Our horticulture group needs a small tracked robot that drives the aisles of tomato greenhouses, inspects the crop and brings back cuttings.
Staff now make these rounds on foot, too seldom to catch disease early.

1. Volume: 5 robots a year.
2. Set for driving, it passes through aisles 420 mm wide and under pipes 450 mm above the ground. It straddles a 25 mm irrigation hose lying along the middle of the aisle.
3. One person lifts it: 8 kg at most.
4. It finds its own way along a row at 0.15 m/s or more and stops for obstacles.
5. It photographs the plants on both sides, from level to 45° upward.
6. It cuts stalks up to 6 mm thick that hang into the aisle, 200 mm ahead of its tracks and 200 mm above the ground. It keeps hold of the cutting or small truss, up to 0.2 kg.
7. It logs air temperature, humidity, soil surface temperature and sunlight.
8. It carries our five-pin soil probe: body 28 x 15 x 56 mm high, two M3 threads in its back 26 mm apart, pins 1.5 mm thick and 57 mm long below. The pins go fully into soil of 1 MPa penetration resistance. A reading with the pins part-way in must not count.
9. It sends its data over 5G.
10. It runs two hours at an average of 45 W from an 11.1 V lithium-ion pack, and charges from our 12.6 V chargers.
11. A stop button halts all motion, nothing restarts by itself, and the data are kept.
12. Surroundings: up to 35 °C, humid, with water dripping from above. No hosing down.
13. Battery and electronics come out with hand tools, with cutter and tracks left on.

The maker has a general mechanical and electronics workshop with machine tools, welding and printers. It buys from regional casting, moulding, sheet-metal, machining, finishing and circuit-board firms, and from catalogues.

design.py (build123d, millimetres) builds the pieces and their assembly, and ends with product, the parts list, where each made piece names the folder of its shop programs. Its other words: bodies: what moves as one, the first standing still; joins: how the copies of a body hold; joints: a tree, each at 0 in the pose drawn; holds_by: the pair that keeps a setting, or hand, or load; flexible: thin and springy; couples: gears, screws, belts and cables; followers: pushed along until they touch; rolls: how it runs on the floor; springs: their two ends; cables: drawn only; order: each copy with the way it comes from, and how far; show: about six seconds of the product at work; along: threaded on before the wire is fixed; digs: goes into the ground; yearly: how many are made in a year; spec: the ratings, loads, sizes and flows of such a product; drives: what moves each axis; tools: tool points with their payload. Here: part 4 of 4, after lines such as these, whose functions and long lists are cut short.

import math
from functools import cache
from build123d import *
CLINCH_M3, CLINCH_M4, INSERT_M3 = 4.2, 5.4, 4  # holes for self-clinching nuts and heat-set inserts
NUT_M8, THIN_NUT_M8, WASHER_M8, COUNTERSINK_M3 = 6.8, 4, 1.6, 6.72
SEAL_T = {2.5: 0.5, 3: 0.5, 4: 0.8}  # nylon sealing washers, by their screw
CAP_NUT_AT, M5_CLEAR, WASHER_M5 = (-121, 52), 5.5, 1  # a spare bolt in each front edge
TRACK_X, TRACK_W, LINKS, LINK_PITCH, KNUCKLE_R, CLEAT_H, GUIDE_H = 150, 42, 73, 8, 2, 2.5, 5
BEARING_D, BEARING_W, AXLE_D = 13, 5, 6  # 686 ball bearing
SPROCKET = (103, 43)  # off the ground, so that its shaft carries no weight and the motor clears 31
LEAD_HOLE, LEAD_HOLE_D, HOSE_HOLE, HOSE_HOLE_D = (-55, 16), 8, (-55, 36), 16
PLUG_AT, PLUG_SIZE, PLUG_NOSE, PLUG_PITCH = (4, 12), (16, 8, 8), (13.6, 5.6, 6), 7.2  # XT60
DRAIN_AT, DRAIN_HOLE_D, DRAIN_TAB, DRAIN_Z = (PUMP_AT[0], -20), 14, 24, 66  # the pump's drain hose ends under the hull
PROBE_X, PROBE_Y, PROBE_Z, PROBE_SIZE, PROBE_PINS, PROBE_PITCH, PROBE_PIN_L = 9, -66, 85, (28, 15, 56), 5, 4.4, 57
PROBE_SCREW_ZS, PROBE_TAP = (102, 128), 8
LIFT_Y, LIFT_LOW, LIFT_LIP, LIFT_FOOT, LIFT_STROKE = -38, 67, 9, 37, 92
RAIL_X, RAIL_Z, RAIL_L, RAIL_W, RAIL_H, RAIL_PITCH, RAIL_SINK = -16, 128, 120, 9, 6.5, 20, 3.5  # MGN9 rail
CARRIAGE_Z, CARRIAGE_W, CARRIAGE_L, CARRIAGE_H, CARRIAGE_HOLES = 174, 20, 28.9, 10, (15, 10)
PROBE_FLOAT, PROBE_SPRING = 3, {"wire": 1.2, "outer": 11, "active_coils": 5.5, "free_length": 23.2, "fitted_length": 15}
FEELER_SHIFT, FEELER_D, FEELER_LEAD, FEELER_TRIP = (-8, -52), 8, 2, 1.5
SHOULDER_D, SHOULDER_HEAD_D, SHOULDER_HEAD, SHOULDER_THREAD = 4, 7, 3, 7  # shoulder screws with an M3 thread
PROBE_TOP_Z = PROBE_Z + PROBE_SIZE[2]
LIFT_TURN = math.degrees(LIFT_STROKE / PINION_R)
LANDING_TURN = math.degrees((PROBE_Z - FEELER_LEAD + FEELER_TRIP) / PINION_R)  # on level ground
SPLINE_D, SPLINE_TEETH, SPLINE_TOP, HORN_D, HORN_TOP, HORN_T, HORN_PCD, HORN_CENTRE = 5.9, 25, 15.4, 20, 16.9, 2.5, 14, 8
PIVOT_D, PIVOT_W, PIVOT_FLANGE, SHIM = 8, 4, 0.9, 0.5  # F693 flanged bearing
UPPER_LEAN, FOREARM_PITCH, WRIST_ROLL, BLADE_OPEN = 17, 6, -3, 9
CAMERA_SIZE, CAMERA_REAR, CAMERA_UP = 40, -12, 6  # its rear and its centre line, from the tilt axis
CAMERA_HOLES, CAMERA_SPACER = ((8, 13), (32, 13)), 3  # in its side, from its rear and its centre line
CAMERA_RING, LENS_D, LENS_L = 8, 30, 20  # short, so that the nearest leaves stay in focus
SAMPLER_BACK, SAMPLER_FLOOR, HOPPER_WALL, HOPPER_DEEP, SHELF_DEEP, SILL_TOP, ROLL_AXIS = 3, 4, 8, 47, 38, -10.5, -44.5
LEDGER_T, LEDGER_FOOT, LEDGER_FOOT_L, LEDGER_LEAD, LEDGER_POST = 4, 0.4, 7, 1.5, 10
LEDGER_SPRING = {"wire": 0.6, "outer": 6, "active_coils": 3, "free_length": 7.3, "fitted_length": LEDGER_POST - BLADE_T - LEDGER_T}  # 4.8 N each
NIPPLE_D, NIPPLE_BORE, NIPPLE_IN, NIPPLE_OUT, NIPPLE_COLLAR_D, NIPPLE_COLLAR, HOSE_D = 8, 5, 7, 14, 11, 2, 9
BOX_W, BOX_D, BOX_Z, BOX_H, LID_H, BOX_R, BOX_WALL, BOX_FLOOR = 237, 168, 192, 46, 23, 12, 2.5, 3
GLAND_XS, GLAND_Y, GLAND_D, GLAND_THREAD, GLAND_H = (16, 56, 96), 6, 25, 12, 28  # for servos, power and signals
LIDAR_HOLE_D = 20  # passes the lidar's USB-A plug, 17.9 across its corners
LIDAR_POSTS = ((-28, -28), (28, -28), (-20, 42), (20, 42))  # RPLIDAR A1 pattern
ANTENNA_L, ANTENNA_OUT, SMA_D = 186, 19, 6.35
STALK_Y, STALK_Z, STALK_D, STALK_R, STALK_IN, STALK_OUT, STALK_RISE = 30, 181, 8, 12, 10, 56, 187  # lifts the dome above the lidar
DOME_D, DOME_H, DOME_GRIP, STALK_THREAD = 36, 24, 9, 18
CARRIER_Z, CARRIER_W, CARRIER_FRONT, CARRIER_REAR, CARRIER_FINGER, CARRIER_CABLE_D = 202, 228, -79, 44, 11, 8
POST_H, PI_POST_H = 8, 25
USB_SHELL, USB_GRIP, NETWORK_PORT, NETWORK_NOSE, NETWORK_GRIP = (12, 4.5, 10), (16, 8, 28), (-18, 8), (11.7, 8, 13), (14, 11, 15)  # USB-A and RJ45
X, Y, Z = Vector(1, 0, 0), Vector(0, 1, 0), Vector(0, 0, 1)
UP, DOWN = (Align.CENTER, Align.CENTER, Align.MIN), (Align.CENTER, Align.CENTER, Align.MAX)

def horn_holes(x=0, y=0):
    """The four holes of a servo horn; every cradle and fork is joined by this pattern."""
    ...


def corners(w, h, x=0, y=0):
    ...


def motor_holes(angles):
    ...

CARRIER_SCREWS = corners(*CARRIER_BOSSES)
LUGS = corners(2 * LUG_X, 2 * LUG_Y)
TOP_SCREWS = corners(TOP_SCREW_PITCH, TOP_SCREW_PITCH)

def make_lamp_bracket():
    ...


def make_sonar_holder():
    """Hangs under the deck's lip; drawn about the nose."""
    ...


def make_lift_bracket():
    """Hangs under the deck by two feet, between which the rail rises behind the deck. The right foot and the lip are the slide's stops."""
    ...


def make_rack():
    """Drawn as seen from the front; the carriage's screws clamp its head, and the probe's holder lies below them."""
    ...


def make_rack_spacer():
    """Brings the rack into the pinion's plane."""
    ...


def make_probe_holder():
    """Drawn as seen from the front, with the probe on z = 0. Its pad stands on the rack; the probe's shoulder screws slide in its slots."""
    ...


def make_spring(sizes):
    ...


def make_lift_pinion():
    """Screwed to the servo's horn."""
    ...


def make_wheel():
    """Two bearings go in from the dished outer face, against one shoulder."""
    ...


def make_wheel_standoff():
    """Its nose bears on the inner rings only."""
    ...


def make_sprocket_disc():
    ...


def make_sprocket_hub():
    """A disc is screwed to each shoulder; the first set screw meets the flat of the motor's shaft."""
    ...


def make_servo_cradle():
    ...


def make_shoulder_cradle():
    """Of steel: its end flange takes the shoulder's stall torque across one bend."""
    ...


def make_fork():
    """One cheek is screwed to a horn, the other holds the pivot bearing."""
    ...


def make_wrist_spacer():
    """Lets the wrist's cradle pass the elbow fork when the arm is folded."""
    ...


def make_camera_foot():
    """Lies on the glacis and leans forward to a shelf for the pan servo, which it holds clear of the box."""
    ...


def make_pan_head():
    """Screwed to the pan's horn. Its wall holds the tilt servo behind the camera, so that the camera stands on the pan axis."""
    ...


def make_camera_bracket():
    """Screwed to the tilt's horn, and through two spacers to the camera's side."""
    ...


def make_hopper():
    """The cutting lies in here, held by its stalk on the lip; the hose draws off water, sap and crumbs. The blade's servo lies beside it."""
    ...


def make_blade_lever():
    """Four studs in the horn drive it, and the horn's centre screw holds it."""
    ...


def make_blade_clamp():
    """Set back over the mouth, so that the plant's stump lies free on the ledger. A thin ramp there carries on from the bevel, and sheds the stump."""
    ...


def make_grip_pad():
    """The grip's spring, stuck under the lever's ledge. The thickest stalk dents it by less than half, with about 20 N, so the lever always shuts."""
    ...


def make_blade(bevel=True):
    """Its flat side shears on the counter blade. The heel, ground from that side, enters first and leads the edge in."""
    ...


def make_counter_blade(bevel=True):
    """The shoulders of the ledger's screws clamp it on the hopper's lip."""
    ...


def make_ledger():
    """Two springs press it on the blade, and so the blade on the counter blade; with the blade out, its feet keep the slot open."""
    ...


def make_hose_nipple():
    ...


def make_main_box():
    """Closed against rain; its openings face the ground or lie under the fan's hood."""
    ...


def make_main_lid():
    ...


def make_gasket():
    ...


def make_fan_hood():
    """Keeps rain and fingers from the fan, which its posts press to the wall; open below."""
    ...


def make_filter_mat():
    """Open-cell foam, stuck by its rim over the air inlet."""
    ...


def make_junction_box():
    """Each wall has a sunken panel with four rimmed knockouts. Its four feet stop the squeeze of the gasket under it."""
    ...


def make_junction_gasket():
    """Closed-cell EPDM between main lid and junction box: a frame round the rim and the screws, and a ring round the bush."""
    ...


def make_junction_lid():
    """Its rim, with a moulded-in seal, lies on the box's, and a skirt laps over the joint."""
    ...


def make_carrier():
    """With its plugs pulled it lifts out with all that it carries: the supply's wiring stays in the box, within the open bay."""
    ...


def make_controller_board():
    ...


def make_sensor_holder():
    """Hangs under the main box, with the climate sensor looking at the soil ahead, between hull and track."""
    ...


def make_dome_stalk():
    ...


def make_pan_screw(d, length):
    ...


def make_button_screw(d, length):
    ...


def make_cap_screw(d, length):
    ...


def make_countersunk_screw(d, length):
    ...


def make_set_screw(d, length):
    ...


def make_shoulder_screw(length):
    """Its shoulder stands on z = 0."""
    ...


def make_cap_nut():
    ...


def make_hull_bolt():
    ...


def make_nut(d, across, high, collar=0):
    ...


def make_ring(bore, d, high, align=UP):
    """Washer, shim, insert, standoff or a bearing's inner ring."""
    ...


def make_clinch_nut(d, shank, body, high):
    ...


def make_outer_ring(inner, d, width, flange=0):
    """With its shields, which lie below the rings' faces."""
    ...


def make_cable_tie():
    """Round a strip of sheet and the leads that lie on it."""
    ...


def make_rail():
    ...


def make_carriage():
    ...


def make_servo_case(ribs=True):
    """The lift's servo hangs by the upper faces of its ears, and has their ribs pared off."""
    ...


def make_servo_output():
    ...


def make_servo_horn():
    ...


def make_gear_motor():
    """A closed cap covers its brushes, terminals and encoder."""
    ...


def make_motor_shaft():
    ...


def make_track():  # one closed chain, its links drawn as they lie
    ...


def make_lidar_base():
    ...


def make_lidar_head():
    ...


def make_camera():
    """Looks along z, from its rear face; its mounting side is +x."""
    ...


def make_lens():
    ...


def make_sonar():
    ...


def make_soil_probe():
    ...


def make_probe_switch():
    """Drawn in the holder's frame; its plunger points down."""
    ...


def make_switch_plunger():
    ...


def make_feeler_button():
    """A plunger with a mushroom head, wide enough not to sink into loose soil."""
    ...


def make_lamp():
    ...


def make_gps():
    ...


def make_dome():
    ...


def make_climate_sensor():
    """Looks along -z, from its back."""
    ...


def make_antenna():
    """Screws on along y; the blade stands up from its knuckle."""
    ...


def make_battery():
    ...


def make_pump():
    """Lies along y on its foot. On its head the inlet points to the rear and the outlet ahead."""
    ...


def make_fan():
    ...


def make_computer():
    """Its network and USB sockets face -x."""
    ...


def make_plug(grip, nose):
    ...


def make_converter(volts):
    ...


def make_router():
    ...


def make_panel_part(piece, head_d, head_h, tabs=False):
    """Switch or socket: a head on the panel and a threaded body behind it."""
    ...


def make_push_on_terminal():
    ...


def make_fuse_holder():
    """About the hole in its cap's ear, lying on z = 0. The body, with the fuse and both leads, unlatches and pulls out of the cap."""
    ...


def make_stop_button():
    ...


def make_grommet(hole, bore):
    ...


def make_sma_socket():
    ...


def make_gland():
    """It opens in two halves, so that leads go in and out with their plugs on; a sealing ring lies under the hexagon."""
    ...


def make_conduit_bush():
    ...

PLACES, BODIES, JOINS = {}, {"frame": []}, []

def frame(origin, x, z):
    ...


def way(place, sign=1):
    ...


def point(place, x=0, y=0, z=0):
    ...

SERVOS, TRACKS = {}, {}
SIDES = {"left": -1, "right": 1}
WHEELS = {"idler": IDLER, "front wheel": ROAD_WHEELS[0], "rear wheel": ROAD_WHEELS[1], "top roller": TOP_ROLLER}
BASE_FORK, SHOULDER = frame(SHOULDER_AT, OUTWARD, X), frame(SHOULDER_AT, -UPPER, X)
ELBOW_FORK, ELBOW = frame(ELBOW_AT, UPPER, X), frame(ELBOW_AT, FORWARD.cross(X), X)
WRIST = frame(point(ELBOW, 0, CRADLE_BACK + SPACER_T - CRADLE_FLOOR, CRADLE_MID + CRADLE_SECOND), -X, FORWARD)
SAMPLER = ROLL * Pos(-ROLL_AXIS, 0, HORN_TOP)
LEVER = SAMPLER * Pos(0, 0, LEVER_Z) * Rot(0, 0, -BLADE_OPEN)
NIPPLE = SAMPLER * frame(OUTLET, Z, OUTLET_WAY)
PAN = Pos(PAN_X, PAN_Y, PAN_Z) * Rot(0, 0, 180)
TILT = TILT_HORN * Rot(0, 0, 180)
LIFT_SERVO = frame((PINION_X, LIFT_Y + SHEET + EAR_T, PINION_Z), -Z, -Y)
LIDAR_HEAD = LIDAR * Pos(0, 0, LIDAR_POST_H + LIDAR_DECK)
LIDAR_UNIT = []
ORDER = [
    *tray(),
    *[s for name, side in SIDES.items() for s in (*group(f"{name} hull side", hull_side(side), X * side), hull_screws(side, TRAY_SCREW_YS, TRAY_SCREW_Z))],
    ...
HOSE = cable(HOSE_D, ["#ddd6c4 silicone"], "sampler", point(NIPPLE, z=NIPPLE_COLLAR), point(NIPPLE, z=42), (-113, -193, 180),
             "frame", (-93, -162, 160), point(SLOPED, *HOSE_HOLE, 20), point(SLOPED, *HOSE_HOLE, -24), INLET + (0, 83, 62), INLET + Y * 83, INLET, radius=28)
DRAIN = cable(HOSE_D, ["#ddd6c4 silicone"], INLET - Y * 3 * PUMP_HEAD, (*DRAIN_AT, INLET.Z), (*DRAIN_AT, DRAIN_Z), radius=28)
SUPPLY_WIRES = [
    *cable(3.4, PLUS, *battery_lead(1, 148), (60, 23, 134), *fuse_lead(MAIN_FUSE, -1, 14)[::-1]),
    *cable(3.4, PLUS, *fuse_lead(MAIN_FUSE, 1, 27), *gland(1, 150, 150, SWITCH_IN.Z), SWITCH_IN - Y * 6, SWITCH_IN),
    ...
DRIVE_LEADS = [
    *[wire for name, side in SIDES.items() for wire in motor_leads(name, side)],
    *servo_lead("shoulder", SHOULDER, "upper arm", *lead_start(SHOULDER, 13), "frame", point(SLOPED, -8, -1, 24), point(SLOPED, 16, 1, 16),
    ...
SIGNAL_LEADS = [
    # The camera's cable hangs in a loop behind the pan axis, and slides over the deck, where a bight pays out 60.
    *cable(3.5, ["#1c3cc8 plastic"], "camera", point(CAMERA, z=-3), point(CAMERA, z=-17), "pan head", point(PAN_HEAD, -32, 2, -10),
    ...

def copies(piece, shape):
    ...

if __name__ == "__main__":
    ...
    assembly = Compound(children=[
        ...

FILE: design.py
        *copies("Lamp bracket", make_lamp_bracket()),  # Lamp bracket
        *copies("Lift bracket", make_lift_bracket()),  # Lift bracket
        *copies("Rack", make_rack()),  # Rack
        *copies("Rack spacer", make_rack_spacer()),  # Rack spacer
        *copies("Probe holder", make_probe_holder()),  # Probe holder
        *copies("Probe spring", make_spring(PROBE_SPRING)),  # Probe spring
        *copies("Lift pinion", make_lift_pinion()),  # Lift pinion
        *copies("Sonar holder", make_sonar_holder()),  # Sonar holder
        *copies("Wheel", make_wheel()),  # Wheel
        *copies("Wheel standoff", make_wheel_standoff()),  # Wheel standoff
        *copies("Sprocket disc", make_sprocket_disc()),  # Sprocket disc
        *copies("Sprocket hub", make_sprocket_hub()),  # Sprocket hub
        *copies("Servo cradle", make_servo_cradle()),  # Servo cradle
        *copies("Shoulder cradle", make_shoulder_cradle()),  # Shoulder cradle
        *copies("Fork", make_fork()),  # Fork
        *copies("Wrist spacer", make_wrist_spacer()),  # Wrist spacer
        *copies("Camera foot", make_camera_foot()),  # Camera foot
        *copies("Pan head", make_pan_head()),  # Pan head
        *copies("Camera bracket", make_camera_bracket()),  # Camera bracket
        *copies("Hopper", make_hopper()),  # Hopper
        *copies("Blade lever", make_blade_lever()),  # Blade lever
        *copies("Blade clamp", make_blade_clamp()),  # Blade clamp
        *copies("Blade", make_blade()),  # Blade
        *copies("Counter blade", make_counter_blade()),  # Counter blade
        *copies("Grip pad", make_grip_pad()),  # Grip pad
        *copies("Ledger", make_ledger()),  # Ledger
        *copies("Ledger spring", make_spring(LEDGER_SPRING)),  # Ledger spring
        *copies("Hose nipple", make_hose_nipple()),  # Hose nipple
        *copies("Main box", make_main_box()),  # Main box
        *copies("Main lid", make_main_lid()),  # Main lid
        *copies("Gasket", make_gasket()),  # Gasket
        *copies("Fan hood", make_fan_hood()),  # Fan hood
        *copies("Filter mat", make_filter_mat()),  # Filter mat
        *copies("Junction box", make_junction_box()),  # Junction box
        *copies("Junction gasket", make_junction_gasket()),  # Junction gasket
        *copies("Junction lid", make_junction_lid()),  # Junction lid
        *copies("Carrier", make_carrier()),  # Carrier
        *copies("Controller board", make_controller_board()),  # Controller board
        *copies("Sensor holder", make_sensor_holder()),  # Sensor holder
        *copies("Dome stalk", make_dome_stalk()),  # Dome stalk
        *copies("Screw M3x6", make_pan_screw(3, 6)),  # Screw M3x6
        *copies("Screw M3x8", make_pan_screw(3, 8)),  # Screw M3x8
        *copies("Screw M3x10", make_pan_screw(3, 10)),  # Screw M3x10
        *copies("Screw M3x12", make_pan_screw(3, 12)),  # Screw M3x12
        *copies("Screw M3x16", make_pan_screw(3, 16)),  # Screw M3x16
        *copies("Screw M3x30", make_pan_screw(3, 30)),  # Screw M3x30
        *copies("Screw M3x35", make_pan_screw(3, 35)),  # Screw M3x35
        *copies("Screw M4x8", make_pan_screw(4, 8)),  # Screw M4x8
        *copies("Screw M4x12", make_pan_screw(4, 12)),  # Screw M4x12
        *copies("Screw M2.5x8", make_pan_screw(2.5, 8)),  # Screw M2.5x8
        *copies("Tapping screw 2.2", make_pan_screw(2.2, 6.5)),  # Tapping screw 2.2
        *copies("Tapping screw 2.9", make_pan_screw(2.9, 9.5)),  # Tapping screw 2.9
        *copies("Switch screw", make_pan_screw(2.2, 13)),  # Switch screw
        *copies("Shoulder screw 4x6", make_shoulder_screw(6)),  # Shoulder screw 4x6
        *copies("Shoulder screw 4x10", make_shoulder_screw(LEDGER_POST)),  # Shoulder screw 4x10
        *copies("Button screw M3x10", make_button_screw(3, 10)),  # Button screw M3x10
        *copies("Spare bolt", make_button_screw(5, 8)),  # Spare bolt
        *copies("Cap nut M5", make_cap_nut()),  # Cap nut M5
        *copies("Washer M5", make_ring(5.3, 10, WASHER_M5)),  # Washer M5
        *copies("Axle screw", make_button_screw(6, 40)),  # Axle screw
        *copies("Motor screw", make_button_screw(3, 5)),  # Motor screw
        *copies("Blade screw", make_countersunk_screw(3, 20)),  # Blade screw
        *copies("Lever screw", make_countersunk_screw(3, 12)),  # Lever screw
        *copies("Set screw M4", make_set_screw(4, 8)),  # Set screw M4
        *copies("Drive stud", make_set_screw(3, 6)),  # Drive stud
        *copies("Hull bolt", make_hull_bolt()),  # Hull bolt
        *copies("Nut M8", make_nut(8, 13, NUT_M8)),  # Nut M8
        *copies("Washer M8", make_ring(8.4, 16, WASHER_M8)),  # Washer M8
        *copies("Thin nut M8", make_nut(8, 13, THIN_NUT_M8)),  # Thin nut M8
        *copies("Rail screw", make_cap_screw(3, 8)),  # Rail screw
        *copies("Sealing washer M2.5", make_ring(2.7, 6, SEAL_T[2.5])),  # Sealing washer M2.5
        *copies("Sealing washer M3", make_ring(3.2, 7, SEAL_T[3])),  # Sealing washer M3
        *copies("Sealing washer M4", make_ring(4.3, 9, SEAL_T[4])),  # Sealing washer M4
        *copies("Locknut M3", make_nut(3, 5.5, 2.4, 1.6)),  # Locknut M3
        *copies("Locknut M6", make_nut(6, 10, 5.2, 1.8)),  # Locknut M6
        *copies("Clinch nut M3", make_clinch_nut(3, CLINCH_M3, 6.3, 1.5)),  # Clinch nut M3
        *copies("Clinch nut M4", make_clinch_nut(4, CLINCH_M4, 7.9, 2)),  # Clinch nut M4
        *copies("Standoff M3", make_ring(3, CLINCH_M3, POST_H)),  # Standoff M3
        *copies("Standoff M2.5", make_ring(2.5, CLINCH_M3, PI_POST_H)),  # Standoff M2.5
        *copies("Camera spacer", make_ring(3.2, 6, CAMERA_SPACER)),  # Camera spacer
        *copies("Insert M3x4", make_ring(3, INSERT_M3, 4, DOWN)),  # Insert M3x4
        *copies("Insert M3x6", make_ring(3, INSERT_M3, 6, DOWN)),  # Insert M3x6
        *copies("Bearing inner ring", make_ring(AXLE_D, 8.2, BEARING_W)),  # Bearing inner ring
        *copies("Bearing outer ring", make_outer_ring(8.2, BEARING_D, BEARING_W)),  # Bearing outer ring
        *copies("Pivot inner ring", make_ring(3, 4.6, PIVOT_W)),  # Pivot inner ring
        *copies("Pivot outer ring", make_outer_ring(4.6, PIVOT_D, PIVOT_W, PIVOT_FLANGE)),  # Pivot outer ring
        *copies("Shim ring", make_ring(3.05, 6, SHIM)),  # Shim ring
        *copies("Hub shim", make_ring(6.05, 12, SHIM)),  # Hub shim
        *copies("Servo case", make_servo_case()),  # Servo case
        *copies("Servo output", make_servo_output()),  # Servo output
        *copies("Shoulder servo case", make_servo_case()),  # Shoulder servo case
        *copies("Shoulder servo output", make_servo_output()),  # Shoulder servo output
        *copies("Blade servo case", make_servo_case()),  # Blade servo case
        *copies("Blade servo output", make_servo_output()),  # Blade servo output
        *copies("Lift servo case", make_servo_case(ribs=False)),  # Lift servo case
        *copies("Lift servo output", make_servo_output()),  # Lift servo output
        *copies("Servo horn", make_servo_horn()),  # Servo horn
        *copies("Gear motor", make_gear_motor()),  # Gear motor
        *copies("Motor shaft", make_motor_shaft()),  # Motor shaft
        *copies("Rail", make_rail()),  # Rail
        *copies("Carriage", make_carriage()),  # Carriage
        *copies("Cable tie", make_cable_tie()),  # Cable tie
        *copies("Track", make_track()),  # Track
        *copies("Lidar base", make_lidar_base()),  # Lidar base
        *copies("Lidar head", make_lidar_head()),  # Lidar head
        *copies("Camera", make_camera()),  # Camera
        *copies("Lens", make_lens()),  # Lens
        *copies("Sonar", make_sonar()),  # Sonar
        *copies("Soil probe", make_soil_probe()),  # Soil probe
        *copies("Probe switch", make_probe_switch()),  # Probe switch
        *copies("Switch plunger", make_switch_plunger()),  # Switch plunger
        *copies("Feeler switch", make_probe_switch()),  # Feeler switch
        *copies("Feeler button", make_feeler_button()),  # Feeler button
        *copies("Headlamp", make_lamp()),  # Headlamp
        *copies("GPS antenna", make_gps()),  # GPS antenna
        *copies("Radiation sensor", make_dome()),  # Radiation sensor
        *copies("Climate sensor", make_climate_sensor()),  # Climate sensor
        *copies("Antenna", make_antenna()),  # Antenna
        *copies("Antenna socket", make_sma_socket()),  # Antenna socket
        *copies("Socket nut", make_nut(SMA_D, 8, 2)),  # Socket nut
        *copies("Battery", make_battery()),  # Battery
        *copies("Battery plug", make_plug(PLUG_SIZE, PLUG_NOSE)),  # Battery plug
        *copies("USB plug", make_plug(USB_GRIP, USB_SHELL)),  # USB plug
        *copies("Network plug", make_plug(NETWORK_GRIP, NETWORK_NOSE)),  # Network plug
        *copies("Fan", make_fan()),  # Fan
        *copies("Suction pump", make_pump()),  # Suction pump
        *copies("Computer", make_computer()),  # Computer
        *copies("Converter 12 V", make_converter(12)),  # Converter 12 V
        *copies("Converter 5 V", make_converter(5)),  # Converter 5 V
        *copies("Converter 6.8 V", make_converter(6.8)),  # Converter 6.8 V
        *copies("Router", make_router()),  # Router
        *copies("Gland", make_gland()),  # Gland
        *copies("Conduit bush", make_conduit_bush()),  # Conduit bush
        *copies("Gland nut", make_nut(GLAND_D, 32, 6)),  # Gland nut
        *copies("Hose grommet", make_grommet(HOSE_HOLE_D, 12)),  # Hose grommet
        *copies("Drain grommet", make_grommet(DRAIN_HOLE_D, HOSE_D)),  # Drain grommet
        *copies("Cable grommet", make_grommet(CARRIER_CABLE_D, 4)),  # Cable grommet
        *copies("Lidar grommet", make_grommet(LIDAR_HOLE_D, 3)),  # Lidar grommet
        *copies("Stop button", make_stop_button()),  # Stop button
        *copies("Fuse holder", make_fuse_holder()),  # Fuse holder
        *copies("Charge fuse holder", make_fuse_holder()),  # Charge fuse holder
        *copies("Charge socket", make_panel_part("Charge socket", 15, 9)),  # Charge socket
        *copies("Panel nut M16", make_nut(16, 19, 4)),  # Panel nut M16
        *copies("Panel nut M12", make_nut(12, 14, 4)),  # Panel nut M12
        *copies("Panel nut M22", make_nut(22, 25, 4)),  # Panel nut M22
        *copies("Main switch", make_panel_part("Main switch", 25, 3, tabs=True)),  # Main switch
        *copies("Push-on terminal", make_push_on_terminal()),  # Push-on terminal
    ])

SERVO = "digital servo DS3218, 40 x 20, metal gears 275 to 1, potentiometer, 180 deg, 6.8 V, 2 N m"
WIDE_SERVO = SERVO.replace("180 deg", "270 deg")
GUIDE = "profile rail and carriage miniature 9, standard, cut to 120 long, 1.86 kN"
STRONG_SERVO = "digital servo DS3235, 40 x 20, steel gears 345 to 1, potentiometer, 180 deg, 6.8 V, 3.2 N m"
CUTTING_SERVO = "digital servo DS3240, 40 x 20, steel gears 373 to 1, potentiometer, 180 deg, 6.8 V, 4.4 N m"
MOTOR = "gear motor 37 mm with long can, Hall encoder under a closed cap, spur gearbox 56 to 1, 12 V, 100 rpm, 0.9 N m"
SWITCH = "sealed long-stroke microswitch 20 x 6.4 x 10, 3.5 of travel, with leads, IP67"
FEELER = "sealed long-stroke microswitch 20 x 6.4 x 10 with 8 mm mushroom button, 3.5 of travel, 1 N, with leads, IP67"
SCANNER = "360 degree laser scanner (RPLIDAR A1) with its own belt motor, 5 V 0.5 A"


def unit(name, material, finish, grams, threads=()):
    return {"bought": name, "material": material, "finish": finish, "grams": grams} | ({"threads": threads} if threads else {})


def thread(d, pitch, start, along, male=False):
    return {"male": male, "d": d, "pitch": pitch, "from": list(start), "to": list(Vector(start) + along)}


def tapped(d, pitch, points, z, length, male=False):
    return [thread(d, pitch, (*p, z), Z * length, male) for p in points]


def hinge(name, on_body, moves, place, limits=None, sign=1):
    return {"name": name, "type": "hinge", "on": on_body, "moves": moves, "at": list(place.position),
            "axis": way(place, sign)} | ({"range": limits} if limits else {})


def axle(body, side, centre):
    return hinge(body, "frame", body, frame((side * TRACK_X, *centre), Y, X))


def servo_drive(joint, output_body, stall=2.0, speed=375):
    return {"joint": joint, "by": SERVOS[output_body], "rated": round(stall / 3, 2), "peak": stall, "speed": speed}


product = {
    "name": "Tracked greenhouse inspection robot",
    "yearly": 5,
    "pieces": {
        "Side plate": {"folder": "side_plate", "material": "stainless steel 304", "finish": "stainless steel"},
        "Hull side": {"folder": "hull_side", "material": "aluminium 5052-H32", "finish": "aluminium"},
        "Deck": {"folder": "deck", "material": "aluminium 5052-H32", "finish": "aluminium"},
        "Tray": {"folder": "tray", "material": "aluminium 5052-H32", "finish": "aluminium"},
        "Battery strap": {"folder": "battery_strap", "material": "aluminium 5052-H32", "finish": "aluminium"},
        "Battery pad": {"folder": "battery_pad", "material": "foam", "finish": "black foam"},
        "Bearer": {"folder": "bearer", "material": "aluminium 5052-H32", "finish": "aluminium"},
        "Lamp bracket": {"folder": "lamp_bracket", "material": "aluminium 5052-H32", "finish": "aluminium"},
        "Lift bracket": {"folder": "lift_bracket", "material": "aluminium 5052-H32", "finish": "aluminium"},
        "Rack": {"folder": "rack", "material": "aluminium 5052-H32", "finish": "aluminium"},
        "Rack spacer": {"folder": "rack_spacer", "material": "aluminium 5052-H32", "finish": "aluminium"},
        "Probe holder": {"folder": "probe_holder", "material": "PETG", "finish": "black plastic"},
        "Probe spring": {"folder": "probe_spring", "material": "stainless steel 304", "finish": "stainless steel"},
        "Lift pinion": {"folder": "lift_pinion", "material": "stainless steel 304", "finish": "stainless steel"},
        "Sonar holder": {"folder": "sonar_holder", "material": "PETG", "finish": "#e8401c plastic"},
        "Wheel": {"folder": "wheel", "material": "acetal (POM)", "finish": "#e6dcc6 plastic"},
        "Wheel standoff": {"folder": "wheel_standoff", "material": "aluminium 6061-T6", "finish": "aluminium"},
        "Sprocket disc": {"folder": "sprocket_disc", "material": "stainless steel 304", "finish": "stainless steel"},
        "Sprocket hub": {"folder": "sprocket_hub", "material": "aluminium 6061-T6", "finish": "aluminium"},
        "Servo cradle": {"folder": "servo_cradle", "material": "aluminium 5052-H32", "finish": "black anodised aluminium"},
        "Shoulder cradle": {"folder": "shoulder_cradle", "material": "structural steel S355", "finish": "black paint"},
        "Fork": {"folder": "fork", "material": "aluminium 5052-H32", "finish": "black anodised aluminium"},
        "Wrist spacer": {"folder": "wrist_spacer", "material": "aluminium 5052-H32", "finish": "black anodised aluminium"},
        "Camera foot": {"folder": "camera_foot", "material": "aluminium 5052-H32", "finish": "black anodised aluminium"},
        "Pan head": {"folder": "pan_head", "material": "aluminium 5052-H32", "finish": "black anodised aluminium"},
        "Camera bracket": {"folder": "camera_bracket", "material": "aluminium 5052-H32", "finish": "black anodised aluminium"},
        "Hopper": {"folder": "hopper", "material": "PETG", "finish": "#ff6a14 plastic"},
        "Blade lever": {"folder": "blade_lever", "material": "PETG", "finish": "#ff7a14 plastic"},
        "Blade clamp": {"folder": "blade_clamp", "material": "PETG", "finish": "#ff7a14 plastic"},
        "Blade": {"folder": "blade", "material": "stainless steel 420", "finish": "stainless steel"},
        "Counter blade": {"folder": "counter_blade", "material": "stainless steel 420", "finish": "stainless steel"},
        "Grip pad": {"folder": "grip_pad", "material": "foam", "finish": "black foam"},
        "Ledger": {"folder": "ledger", "material": "PETG", "finish": "#ff7a14 plastic"},
        "Ledger spring": {"folder": "ledger_spring", "material": "stainless steel 304", "finish": "stainless steel"},
        "Hose nipple": {"folder": "hose_nipple", "material": "aluminium 6061-T6", "finish": "aluminium"},
        "Fan hood": {"folder": "fan_hood", "material": "ASA", "finish": "#cfe4e2 plastic"},
        "Filter mat": {"folder": "filter_mat", "material": "foam", "finish": "black foam"},
        "Junction gasket": {"folder": "junction_gasket", "material": "foam", "finish": "grey foam"},
        "Carrier": {"folder": "carrier", "material": "aluminium 5052-H32", "finish": "aluminium"},
        "Controller board": {"folder": "controller_board", "material": "FR4", "finish": "green plastic"},
        "Sensor holder": {"folder": "sensor_holder", "material": "PETG", "finish": "#b02818 plastic"},
        "Dome stalk": {"folder": "dome_stalk", "material": "stainless steel 304", "finish": "stainless steel",
                       "threads": [thread(STALK_D, 1.25, (-STALK_IN, 0, 0), X * STALK_THREAD, True),
                                   thread(STALK_D, 1.25, (STALK_OUT, 0, STALK_RISE), Z * -DOME_GRIP, True)]},
        "Screw M3x6": {"bought": "ISO7045 M3x6"},
        "Screw M3x8": {"bought": "ISO7045 M3x8"},
        "Screw M3x10": {"bought": "ISO7045 M3x10"},
        "Screw M3x12": {"bought": "ISO7045 M3x12"},
        "Screw M3x16": {"bought": "ISO7045 M3x16"},
        "Screw M3x30": {"bought": "ISO7045 M3x30"},
        "Screw M3x35": {"bought": "ISO7045 M3x35"},
        "Screw M4x8": {"bought": "ISO7045 M4x8"},
        "Screw M4x12": {"bought": "ISO7045 M4x12"},
        "Screw M2.5x8": {"bought": "ISO7045 M2.5x8"},
        "Tapping screw 2.2": {"bought": "TAPPING 2.2x6.5"},
        "Tapping screw 2.9": {"bought": "TAPPING 2.9x9.5"},
        "Switch screw": {"bought": "TAPPING 2.2x13"},
        "Shoulder screw 4x6": unit("shoulder screw 4 x 6, M3, 12.9", "steel", "steel", 1.7, tapped(3, 0.5, [(0, 0)], -1.5, 1.5 - SHOULDER_THREAD, male=True)),
        "Shoulder screw 4x10": unit("shoulder screw 4 x 10, M3, 12.9", "steel", "steel", 2.1, tapped(3, 0.5, [(0, 0)], -1.5, 1.5 - SHOULDER_THREAD, male=True)),
        "Button screw M3x10": {"bought": "ISO7380 M3x10", "finish": "zinc steel"},
        "Spare bolt": {"bought": "ISO7380 M5x8", "finish": "zinc steel"},
        "Cap nut M5": {"bought": "DIN1587 M5", "finish": "chrome"},
        "Washer M5": {"bought": "ISO7089 M5", "finish": "zinc steel"},
        "Axle screw": {"bought": "ISO7380 M6x40", "finish": "zinc steel"},

        "Motor screw": {"bought": "ISO7380 M3x5", "finish": "zinc steel"},
        "Blade screw": {"bought": "ISO10642 M3x20", "finish": "zinc steel"},
        "Lever screw": {"bought": "ISO10642 M3x12", "finish": "zinc steel"},
        "Set screw M4": {"bought": "ISO4026 M4x8"},
        "Drive stud": {"bought": "ISO4026 M3x6"},
        "Hull bolt": {"bought": "ISO4017 M8x70", "finish": "zinc steel"},
        "Nut M8": {"bought": "ISO4032 M8", "finish": "zinc steel"},
        "Washer M8": {"bought": "ISO7089 M8", "finish": "zinc steel"},
        "Thin nut M8": {"bought": "ISO4035 M8", "finish": "zinc steel"},
        "Rail screw": {"bought": "ISO4762 M3x8"},
        "Sealing washer M2.5": {"bought": "NYLON M2.5"},
        "Sealing washer M3": {"bought": "NYLON M3"},
        "Sealing washer M4": {"bought": "NYLON M4"},
        "Locknut M3": {"bought": "ISO10511 M3"},
        "Locknut M6": {"bought": "ISO7040 M6"},
        "Clinch nut M3": {"bought": "CLINCH M3"},
        "Clinch nut M4": {"bought": "CLINCH M4"},
        "Standoff M3": {"bought": "STANDOFF M3x8"},
        "Standoff M2.5": {"bought": "STANDOFF M2.5x25"},
        "Camera spacer": unit("aluminium round spacer M3 x 3, plain, outside 6", "aluminium", "aluminium", 0.2),
        "Insert M3x4": {"bought": "INSERT M3x4"},
        "Insert M3x6": {"bought": "INSERT M3x6"},
        "Bearing inner ring": {"bought": "BEARING 686"},
        "Bearing outer ring": {"bought": "BEARING 686"},
        "Pivot inner ring": unit("flanged ball bearing F693ZZ, 3 x 8 x 4", "steel", "steel", 0.3),
        "Pivot outer ring": unit("flanged ball bearing F693ZZ, 3 x 8 x 4", "steel", "steel", 0.7),
        "Shim ring": unit("shim ring 3 x 6 x 0.5, steel, DIN 988", "steel", "steel", 0.1),
        "Hub shim": unit("shim ring 6 x 12 x 0.5, steel, DIN 988", "steel", "steel", 0.3),
        "Servo case": unit(SERVO, "PA6-GF30", "black plastic", 58.8),
        "Servo output": unit(SERVO, "brass", "brass", 1.2, tapped(3, 0.5, [(0, 0)], SPLINE_TOP, -6)),
        "Shoulder servo case": unit(STRONG_SERVO, "PA6-GF30", "black plastic", 63.8),
        "Shoulder servo output": unit(STRONG_SERVO, "brass", "brass", 1.2, tapped(3, 0.5, [(0, 0)], SPLINE_TOP, -6)),
        "Blade servo case": unit(CUTTING_SERVO, "PA6-GF30", "black plastic", 63.8),
        "Blade servo output": unit(CUTTING_SERVO, "steel", "steel", 1.2, tapped(3, 0.5, [(0, 0)], SPLINE_TOP, -6)),
        "Lift servo case": unit(WIDE_SERVO, "PA6-GF30", "black plastic", 58.8),
        "Lift servo output": unit(WIDE_SERVO, "brass", "brass", 1.2, tapped(3, 0.5, [(0, 0)], SPLINE_TOP, -6)),
        "Servo horn": unit("servo disc horn 20 mm, 25 teeth, 4 x M3 on 14", "aluminium", "aluminium", 2, tapped(3, 0.5, horn_holes(), HORN_TOP, -HORN_T)),
        "Gear motor": unit(MOTOR, "steel", "zinc steel", 260, tapped(3, 0.5, motor_holes(range(30, 360, 60)), 0, -4)),
        "Motor shaft": unit(MOTOR, "steel", "steel", 6),
        "Rail": unit(GUIDE, "bearing steel", "steel", 46),
        "Carriage": unit(GUIDE, "bearing steel", "steel", 16, tapped(3, 0.5, corners(*CARRIAGE_HOLES), CARRIAGE_H, -3)),
        "Cable tie": unit("cable tie 2.5 x 100, nylon, 80 N", "PA6", "black plastic", 0.3) | {"flexible": True},
        "Track": unit("modular link track chain, 42 wide, 73 links of 8 mm pitch, acetal with steel pins", "acetal (POM)", "#585552 plastic", 190),
        "Lidar base": unit(SCANNER, "ABS", "black plastic", 110, tapped(2.5, 0.45, LIDAR_POSTS, 0, 7)),
        "Lidar head": unit(SCANNER, "ABS", "black plastic", 60),
        "Camera": unit("USB industrial camera, 8 MP, CS mount, 5 V 1.2 W", "aluminium", "#2c2e33 paint", 110,
                       [thread(3, 0.5, (CAMERA_SIZE / 2, y, z), X * -6) for z, y in CAMERA_HOLES]
                       + tapped(25.4, 0.794, [(0, 0)], CAMERA_SIZE + CAMERA_RING, -6)),
        # Locked at 0.16 m, it blurs a stalk in the cutter (196 away) by 0.2, and the right and left rows (101 and 221 away) by 0.3.
        "Lens": unit("close-focusing fixed CS lens 6 mm, F8, 20 long, focus from 0.08 m, with lock screw", "aluminium and glass", "black paint", 40,
                     tapped(25.4, 0.794, [(0, 0)], 0, -4, male=True)),
        "Sonar": unit("ultrasonic range sensor HC-SR04, 5 V 15 mA", "FR4 and aluminium", "aluminium", 9),
        "Soil probe": unit("five-pin soil probe (moisture, temperature, conductivity, pH, NPK), RS-485, 12 V 0.5 W", "epoxy and stainless steel",
                           "stainless steel", 60, [thread(3, 0.5, (0, PROBE_SIZE[1] / 2, z - PROBE_Z), Y * -PROBE_TAP) for z in PROBE_SCREW_ZS]),
        "Probe switch": unit(SWITCH, "PBT", "black plastic", 3),
        "Switch plunger": unit(SWITCH, "acetal (POM)", "white plastic", 0.1),
        "Feeler switch": unit(FEELER, "PBT", "black plastic", 3),
        "Feeler button": unit(FEELER, "acetal (POM)", "black plastic", 0.3),
        "Headlamp": unit("LED spot lamp 27 mm, 12 V 1 W, tapped M4 at its back", "aluminium", "aluminium", 18, tapped(4, 0.7, [(0, 0)], 0, 8)),
        "GPS antenna": unit("GNSS receiver puck with adhesive pad, USB, 5 V 50 mA", "ABS", "black plastic", 35),
        "Radiation sensor": unit("global radiation sensor under a dome, I2C, 3.3 V", "PC", "#f0d2cc plastic", 22,
                                 tapped(STALK_D, 1.25, [(0, 0)], 0, DOME_GRIP)),
        "Climate sensor": unit("infrared soil thermometer, 10 deg field, with air temperature and humidity probes, I2C, 3.3 V",
                               "stainless steel", "stainless steel", 4),
        "Antenna": unit("5G blade antenna, 600 to 6000 MHz, SMA plug", "ABS", "#2a282c plastic", 22, [thread(SMA_D, 0.706, (0, 3, 0), Y * 5)]),
        "Antenna socket": unit("SMA bulkhead socket, 1/4-36, with O-ring and pigtail", "brass", "brass", 4,
                               tapped(SMA_D, 0.706, [(0, 0)], 0, -BOX_WALL - 8, male=True)),
        "Socket nut": unit("SMA panel nut 1/4-36", "brass", "brass", 0.4, tapped(SMA_D, 0.706, [(0, 0)], 0, 2)),
        "Battery": unit("lithium-ion pack 3S3P, 11.1 V 10 Ah, with protection board and thermistor, 30 A", "lithium-ion cells in PVC", "#2850a0 plastic", 480),
        "Battery plug": unit("XT60 plug, keyed, 30 A", "PA6", "yellow plastic", 4),
        "USB plug": unit("USB-A plug, moulded on its lead", "PVC", "black plastic", 5),
        "Network plug": unit("RJ45 plug, angled, moulded on its patch lead", "PC", "grey plastic", 3),
        "Fan": unit("axial fan 30 x 30 x 10, 12 V 0.8 W, 7 m3/h", "PBT", "black plastic", 8.8),
        "Suction pump": unit("diaphragm pump for air and water, 12 V 4 W, with foot and inlet strainer", "steel and ABS", "zinc steel", 70),
        "Computer": unit("single-board computer 85 x 56 (Raspberry Pi 4) with heat sink, 5 V 3 A", "FR4", "#1f7a44 plastic", 55),
        "Converter 12 V": unit("buck-boost converter module, 9 to 14 V in, 12 V 2 A out", "FR4", "#1c4c9c plastic", 25),
        "Converter 5 V": unit("step-down converter module, 9 to 14 V in, 5 V 5 A out", "FR4", "#1c4c9c plastic", 25),
        "Converter 6.8 V": unit("step-down converter module for servos, 9 to 14 V in, 6.8 V 20 A out", "FR4", "#1c4c9c plastic", 45),
        "Router": unit("5G router with Ethernet, 12 V 6 W", "aluminium", "#30343a paint", 150),
        "Main box": unit("stock enclosure base 237 x 168 x 46 with lugs and brass inserts, IP65, drilled to template", "ABS", "#d6ebf7 plastic", 226,
                         tapped(4, 0.7, LUGS, BOX_H, -10) + tapped(3, 0.5, CARRIER_SCREWS, CARRIER_Z - BOX_Z, -7)),
        "Main lid": unit("stock enclosure lid 237 x 168 x 23, drilled to template", "ABS", "#d6ebf7 plastic", 182),
        "Gasket": unit("lid seal for the 237 x 168 enclosure, closed-cell EPDM", "foam", "black foam", 1),
        "Junction box": unit("stock junction box 95 x 95 x 26 with knockouts, IP55, drilled to template", "ABS", "#cfe4e2 plastic", 44),
        "Junction lid": unit("stock junction box lid 98 x 98 with seal and brass inserts, drilled to template", "ABS", "#cfe4e2 plastic", 35,
                             tapped(3, 0.5, TOP_SCREWS, 0, 8)),
        "Gland": unit("split cable gland M25 x 1.5 with slit insert for ready-made leads, nylon, IP66", "PA6", "grey plastic", 15,
                      tapped(GLAND_D, 1.5, [(0, 0)], 0, -GLAND_THREAD, male=True)),
        "Conduit bush": unit("conduit bush M25 x 1.5, 20 bore, nylon, with sealing washer", "PA6", "grey plastic", 4.5,
                             tapped(GLAND_D, 1.5, [(0, 0)], 0, -GLAND_THREAD, male=True)),
        "Gland nut": unit("gland locknut M25 x 1.5", "PA6", "grey plastic", 2.7, tapped(GLAND_D, 1.5, [(0, 0)], 0, 6)),
        "Hose grommet": unit("rubber grommet, 16 hole, 12 bore, for 2 mm sheet", "rubber", "black rubber", 1.4),
        "Drain grommet": unit("rubber grommet, 14 hole, 9 bore, for 2 mm sheet", "rubber", "black rubber", 1.3),
        "Cable grommet": unit("rubber grommet, 8 hole, 4 bore, for 2 mm sheet", "rubber", "black rubber", 0.6),
        "Lidar grommet": unit("slit rubber grommet, 20 hole, 3 bore, for 2 mm sheet", "rubber", "light grey rubber", 3),
        "Stop button": unit("emergency stop button 16 mm, 30 mm head, twist release, 2 NC, IP65", "PA6", "red plastic", 16,
                            tapped(16, 1, [(0, 0)], 0, -8, male=True)),
        "Fuse holder": unit("sealed in-line mini blade fuse holder with ear and leads, 30 A, with 25 A fuse", "PBT", "black plastic", 11),
        "Charge fuse holder": unit("sealed in-line mini blade fuse holder with ear and leads, 10 A, with 5 A fuse", "PBT", "black plastic", 10),
        "Push-on terminal": unit("push-on terminal 6.3 x 0.8, fully insulated, 25 A, crimped on its wire", "tinned brass in PA6", "yellow plastic", 1.3),
        "Charge socket": unit("keyed round socket GX12, reversed, with 2 sunken female contacts, 5 A, with rubber cap", "zinc", "chrome", 6,
                              tapped(12, 1, [(0, 0)], 0, -8, male=True)),
        "Panel nut M16": unit("panel nut M16 x 1", "PA6", "grey plastic", 1.3, tapped(16, 1, [(0, 0)], 0, 4)),
        "Panel nut M12": unit("panel nut M12 x 1", "PA6", "grey plastic", 0.7, tapped(12, 1, [(0, 0)], 0, 4)),
        "Panel nut M22": unit("panel nut M22 x 1", "PA6", "grey plastic", 1.2, tapped(22, 1, [(0, 0)], 0, 4)),
        "Main switch": unit("sealed latching power switch, M22 bush, 12 V 30 A", "PA6", "black plastic", 22, tapped(22, 1, [(0, 0)], 0, -8, male=True)),
    },
    "bodies": BODIES,
    # Screws in horns, hubs, motors, pivots and carriage, and the dome on its stalk, take medium thread locker.
    "joins": JOINS,
    "joints": [
        *[axle(f"{name} {role}", side, centre) for name, side in SIDES.items() for role, centre in {"sprocket": SPROCKET, **WHEELS}.items()],
        # Run alone, the elbow meets the lidar at -118. The camera turns from the right row to straight ahead with the arm folded,
        # and on to the cutter and the left row with the arm reaching out.
        hinge("shoulder", "frame", "upper arm", SHOULDER, [0, 150]),
        hinge("elbow", "upper arm", "forearm", ELBOW, [-150, 0]),
        hinge("wrist", "forearm", "sampler", WRIST, [-90, 90]),
        hinge("blade", "sampler", "blade", LEVER, [-BLADE_OPEN, 50], -1),
        hinge("pan", "frame", "pan head", PAN, [0, 180], -1),
        hinge("tilt", "pan head", "camera", TILT, [-25, 60]),
        hinge("lidar", "frame", "lidar head", LIDAR_HEAD),
        hinge("lift", "frame", "lift pinion", LIFT_SERVO, [0, LIFT_TURN]),
        {"name": "probe", "type": "slide", "on": "frame", "moves": "slide", "at": [RAIL_X, LIFT_Y, CARRIAGE_Z], "axis": [0, 0, -1], "range": [0, LIFT_STROKE]},
        {"name": "probe float", "type": "slide", "on": "slide", "moves": "probe", "at": [PROBE_X, PROBE_Y, PROBE_TOP_Z], "axis": [0, 0, 1],
         "range": [0, PROBE_FLOAT]},
        {"name": "plunger", "type": "slide", "on": "slide", "moves": "plunger", "at": list(PLACES["Switch plunger"][0].position), "axis": [0, 0, 1],
         "range": [0, PROBE_FLOAT]},
        {"name": "feeler", "type": "slide", "on": "slide", "moves": "feeler", "at": list(PLACES["Feeler button"][0].position), "axis": [0, 0, 1],
         "range": [0, PROBE_FLOAT], "holds_by": "load"},
    ],
    "followers": [{"joint": "plunger", "between": ["Switch plunger-1", "Soil probe-1"], "toward": -1}],
    "couples": [
        *[{"follows": body, "drive": f"{name} sprocket", "between": [wheel, disc], "belt": gear["track"]}
          for name, gear in TRACKS.items() for (body, wheel), disc in zip(gear["wheels"].items(), gear["discs"] * 2)],
        {"follows": "probe", "drive": "lift", "ratio": LIFT_STROKE / LIFT_TURN, "between": ["Rack-1", "Lift pinion-1"]},
    ],
    "springs": [{"copy": "Probe spring-1", "from": ["probe", list(PLACES["Probe spring"][0].position)],
                 "to": ["slide", list(point(PLACES["Probe spring"][0], z=PROBE_SPRING["fitted_length"]))]}],
    "drives": [
        *[{"joint": f"{name} sprocket", "by": gear["drive"], "rated": 0.9, "peak": 2.4, "speed": 550} for name, gear in TRACKS.items()],  # at 11.1 V
        servo_drive("shoulder", "frame", 3.2), servo_drive("elbow", "upper arm"), servo_drive("wrist", "sampler"),
        servo_drive("blade", "blade", 4.4, 350), servo_drive("pan", "pan head"), servo_drive("tilt", "camera"), servo_drive("lift", "lift pinion"),
        {"joint": "lidar", "by": LIDAR_UNIT, "rated": 0.005, "peak": 0.02, "speed": 1980},
    ],
    "rolls": {"along": [0, -1, 0], "wheels": [[f"{name} sprocket", gear["discs"][0]] for name, gear in TRACKS.items()]},
    "digs": ["Soil probe-1"],
    # The payload is a cutting or a small truss, held by its stalk between pad and lip.
    "tools": [{"on": "Hopper-1", "at": list(point(SAMPLER, ROLL_AXIS, SILL_TOP, HOPPER_DEEP)), "payload_kg": 0.2}],
    # Rail          source                                      volts       amps   peak
    # battery       pack, 25 A fuse, main switch                9.6 to 12.6 25     25     2.5 mm2 silicone wires, XT60
    # charge        socket, 5 A fuse, straight to the pack      12.6        5      4      0.75 mm2; a CC/CV charger, with the main switch off
    # converters    battery behind F4                           9.6 to 12.6 6.3    3.6    5 V and 12 V converters, a pair of 0.75 mm2 each
    # drive         battery through relay K1                    9.6 to 12.6 35     22     bridges, servo converter; pump, lamps and fan behind F2, 1.1 A
    # servo         step-down converter on the drive rail       6.8         20     19.3   seven servos stalled, each behind its self-resetting fuse
    # 5 V           step-down converter behind F4               5           5      4.5    computer; through it camera, lidar, GPS and sonar
    # 12 V          buck-boost converter behind F4              12          2      0.6    router
    # 3.3 V         regulator on the controller board           3.3         0.8    0.1    microcontroller, watchdog, encoders, bus chip, two sensors
    #
    # Load or sensor             driver or input                         cable
    # left and right motor       a DRV8871 each, 20 kHz, 3.2 A at most   a pair of 0.75 mm2, second gland; shorted to brake
    # their encoders             microcontroller                         four-core cables, second gland
    # seven servos               microcontroller's timers                three cores of 0.34 mm2 each, first gland; the potentiometer is inside
    # blade servo's current      shunt R27 and U8, to the ADC            over 1.3 A for 0.5 s, the blade opens again and the cut is reported as failed
    # pump, two headlamps        low-side switches Q2 and Q3             two cores each, second gland
    # stop button                relay's coil; latch and reset           four-core cable, with a plug that fits no other socket
    # feeler, overload switch    microcontroller; each halts the lift,   two-core cables into one plug, third gland
    #                            the feeler after 1 mm more
    # lidar and its motor        computer, USB                           down through the junction box and the lid's bush
    # camera, GPS                computer, USB                           third gland
    # sonar                      computer's pins, by the board           four-core cable, third gland
    # soil probe                 MAX3072E; battery behind F1, 0.2 A      four-core cable, third gland; TVS array D4 at its socket
    # climate, radiation         computer's I2C, which commands nothing  four-core cables, through the floor and the third gland
    # fan                        runs whenever the drive rail is on      two cores, under its hood
    # router                     computer, Ethernet                      patch cable; three pigtails to the antennas
    # A plug fits only sockets of its own voltage and pin order: VH motors, Mini-Fit converters, Nano-Fit soil probe, ZH sonar, XH 3.3 V sensors.
    "cables": [*HOSE, *DRAIN, *SUPPLY_WIRES, *DRIVE_LEADS, *SIGNAL_LEADS],
    "order": ORDER,
    "show": [
        {"move": {"tilt": 45, "lift": LANDING_TURN, "feeler": FEELER_TRIP, "lidar": 450}, "seconds": 1},
        {"move": {"shoulder": 107, "elbow": -107, "blade": 35, "tilt": 0, "lidar": 990}, "seconds": 1.2},
        {"move": {"pan": 120, "tilt": -20, "wrist": 45, "lift": 0, "feeler": 0, "lidar": 1440}, "seconds": 1},
        {"move": {"blade": -BLADE_OPEN, "lidar": 1710}, "seconds": 0.6},
        {"move": {"pan": 0, "tilt": 0, "wrist": 0, "lidar": 2070}, "seconds": 0.8},
        {"move": {"shoulder": 0, "elbow": 0, "lidar": 2520}, "seconds": 1},
        {"move": {"roll": 200, "lidar": 3150}, "seconds": 1.4},
    ],
    "spec": {"grams": 6000, "volts": 11.1, "watts": 45, "run_hours": 2,
             "flows": [{"of": "air", "in": list(point(NIPPLE, z=-NIPPLE_IN - 3)), "out": list(point(NIPPLE, z=NIPPLE_OUT - 1)), "bore": 4}]},
}
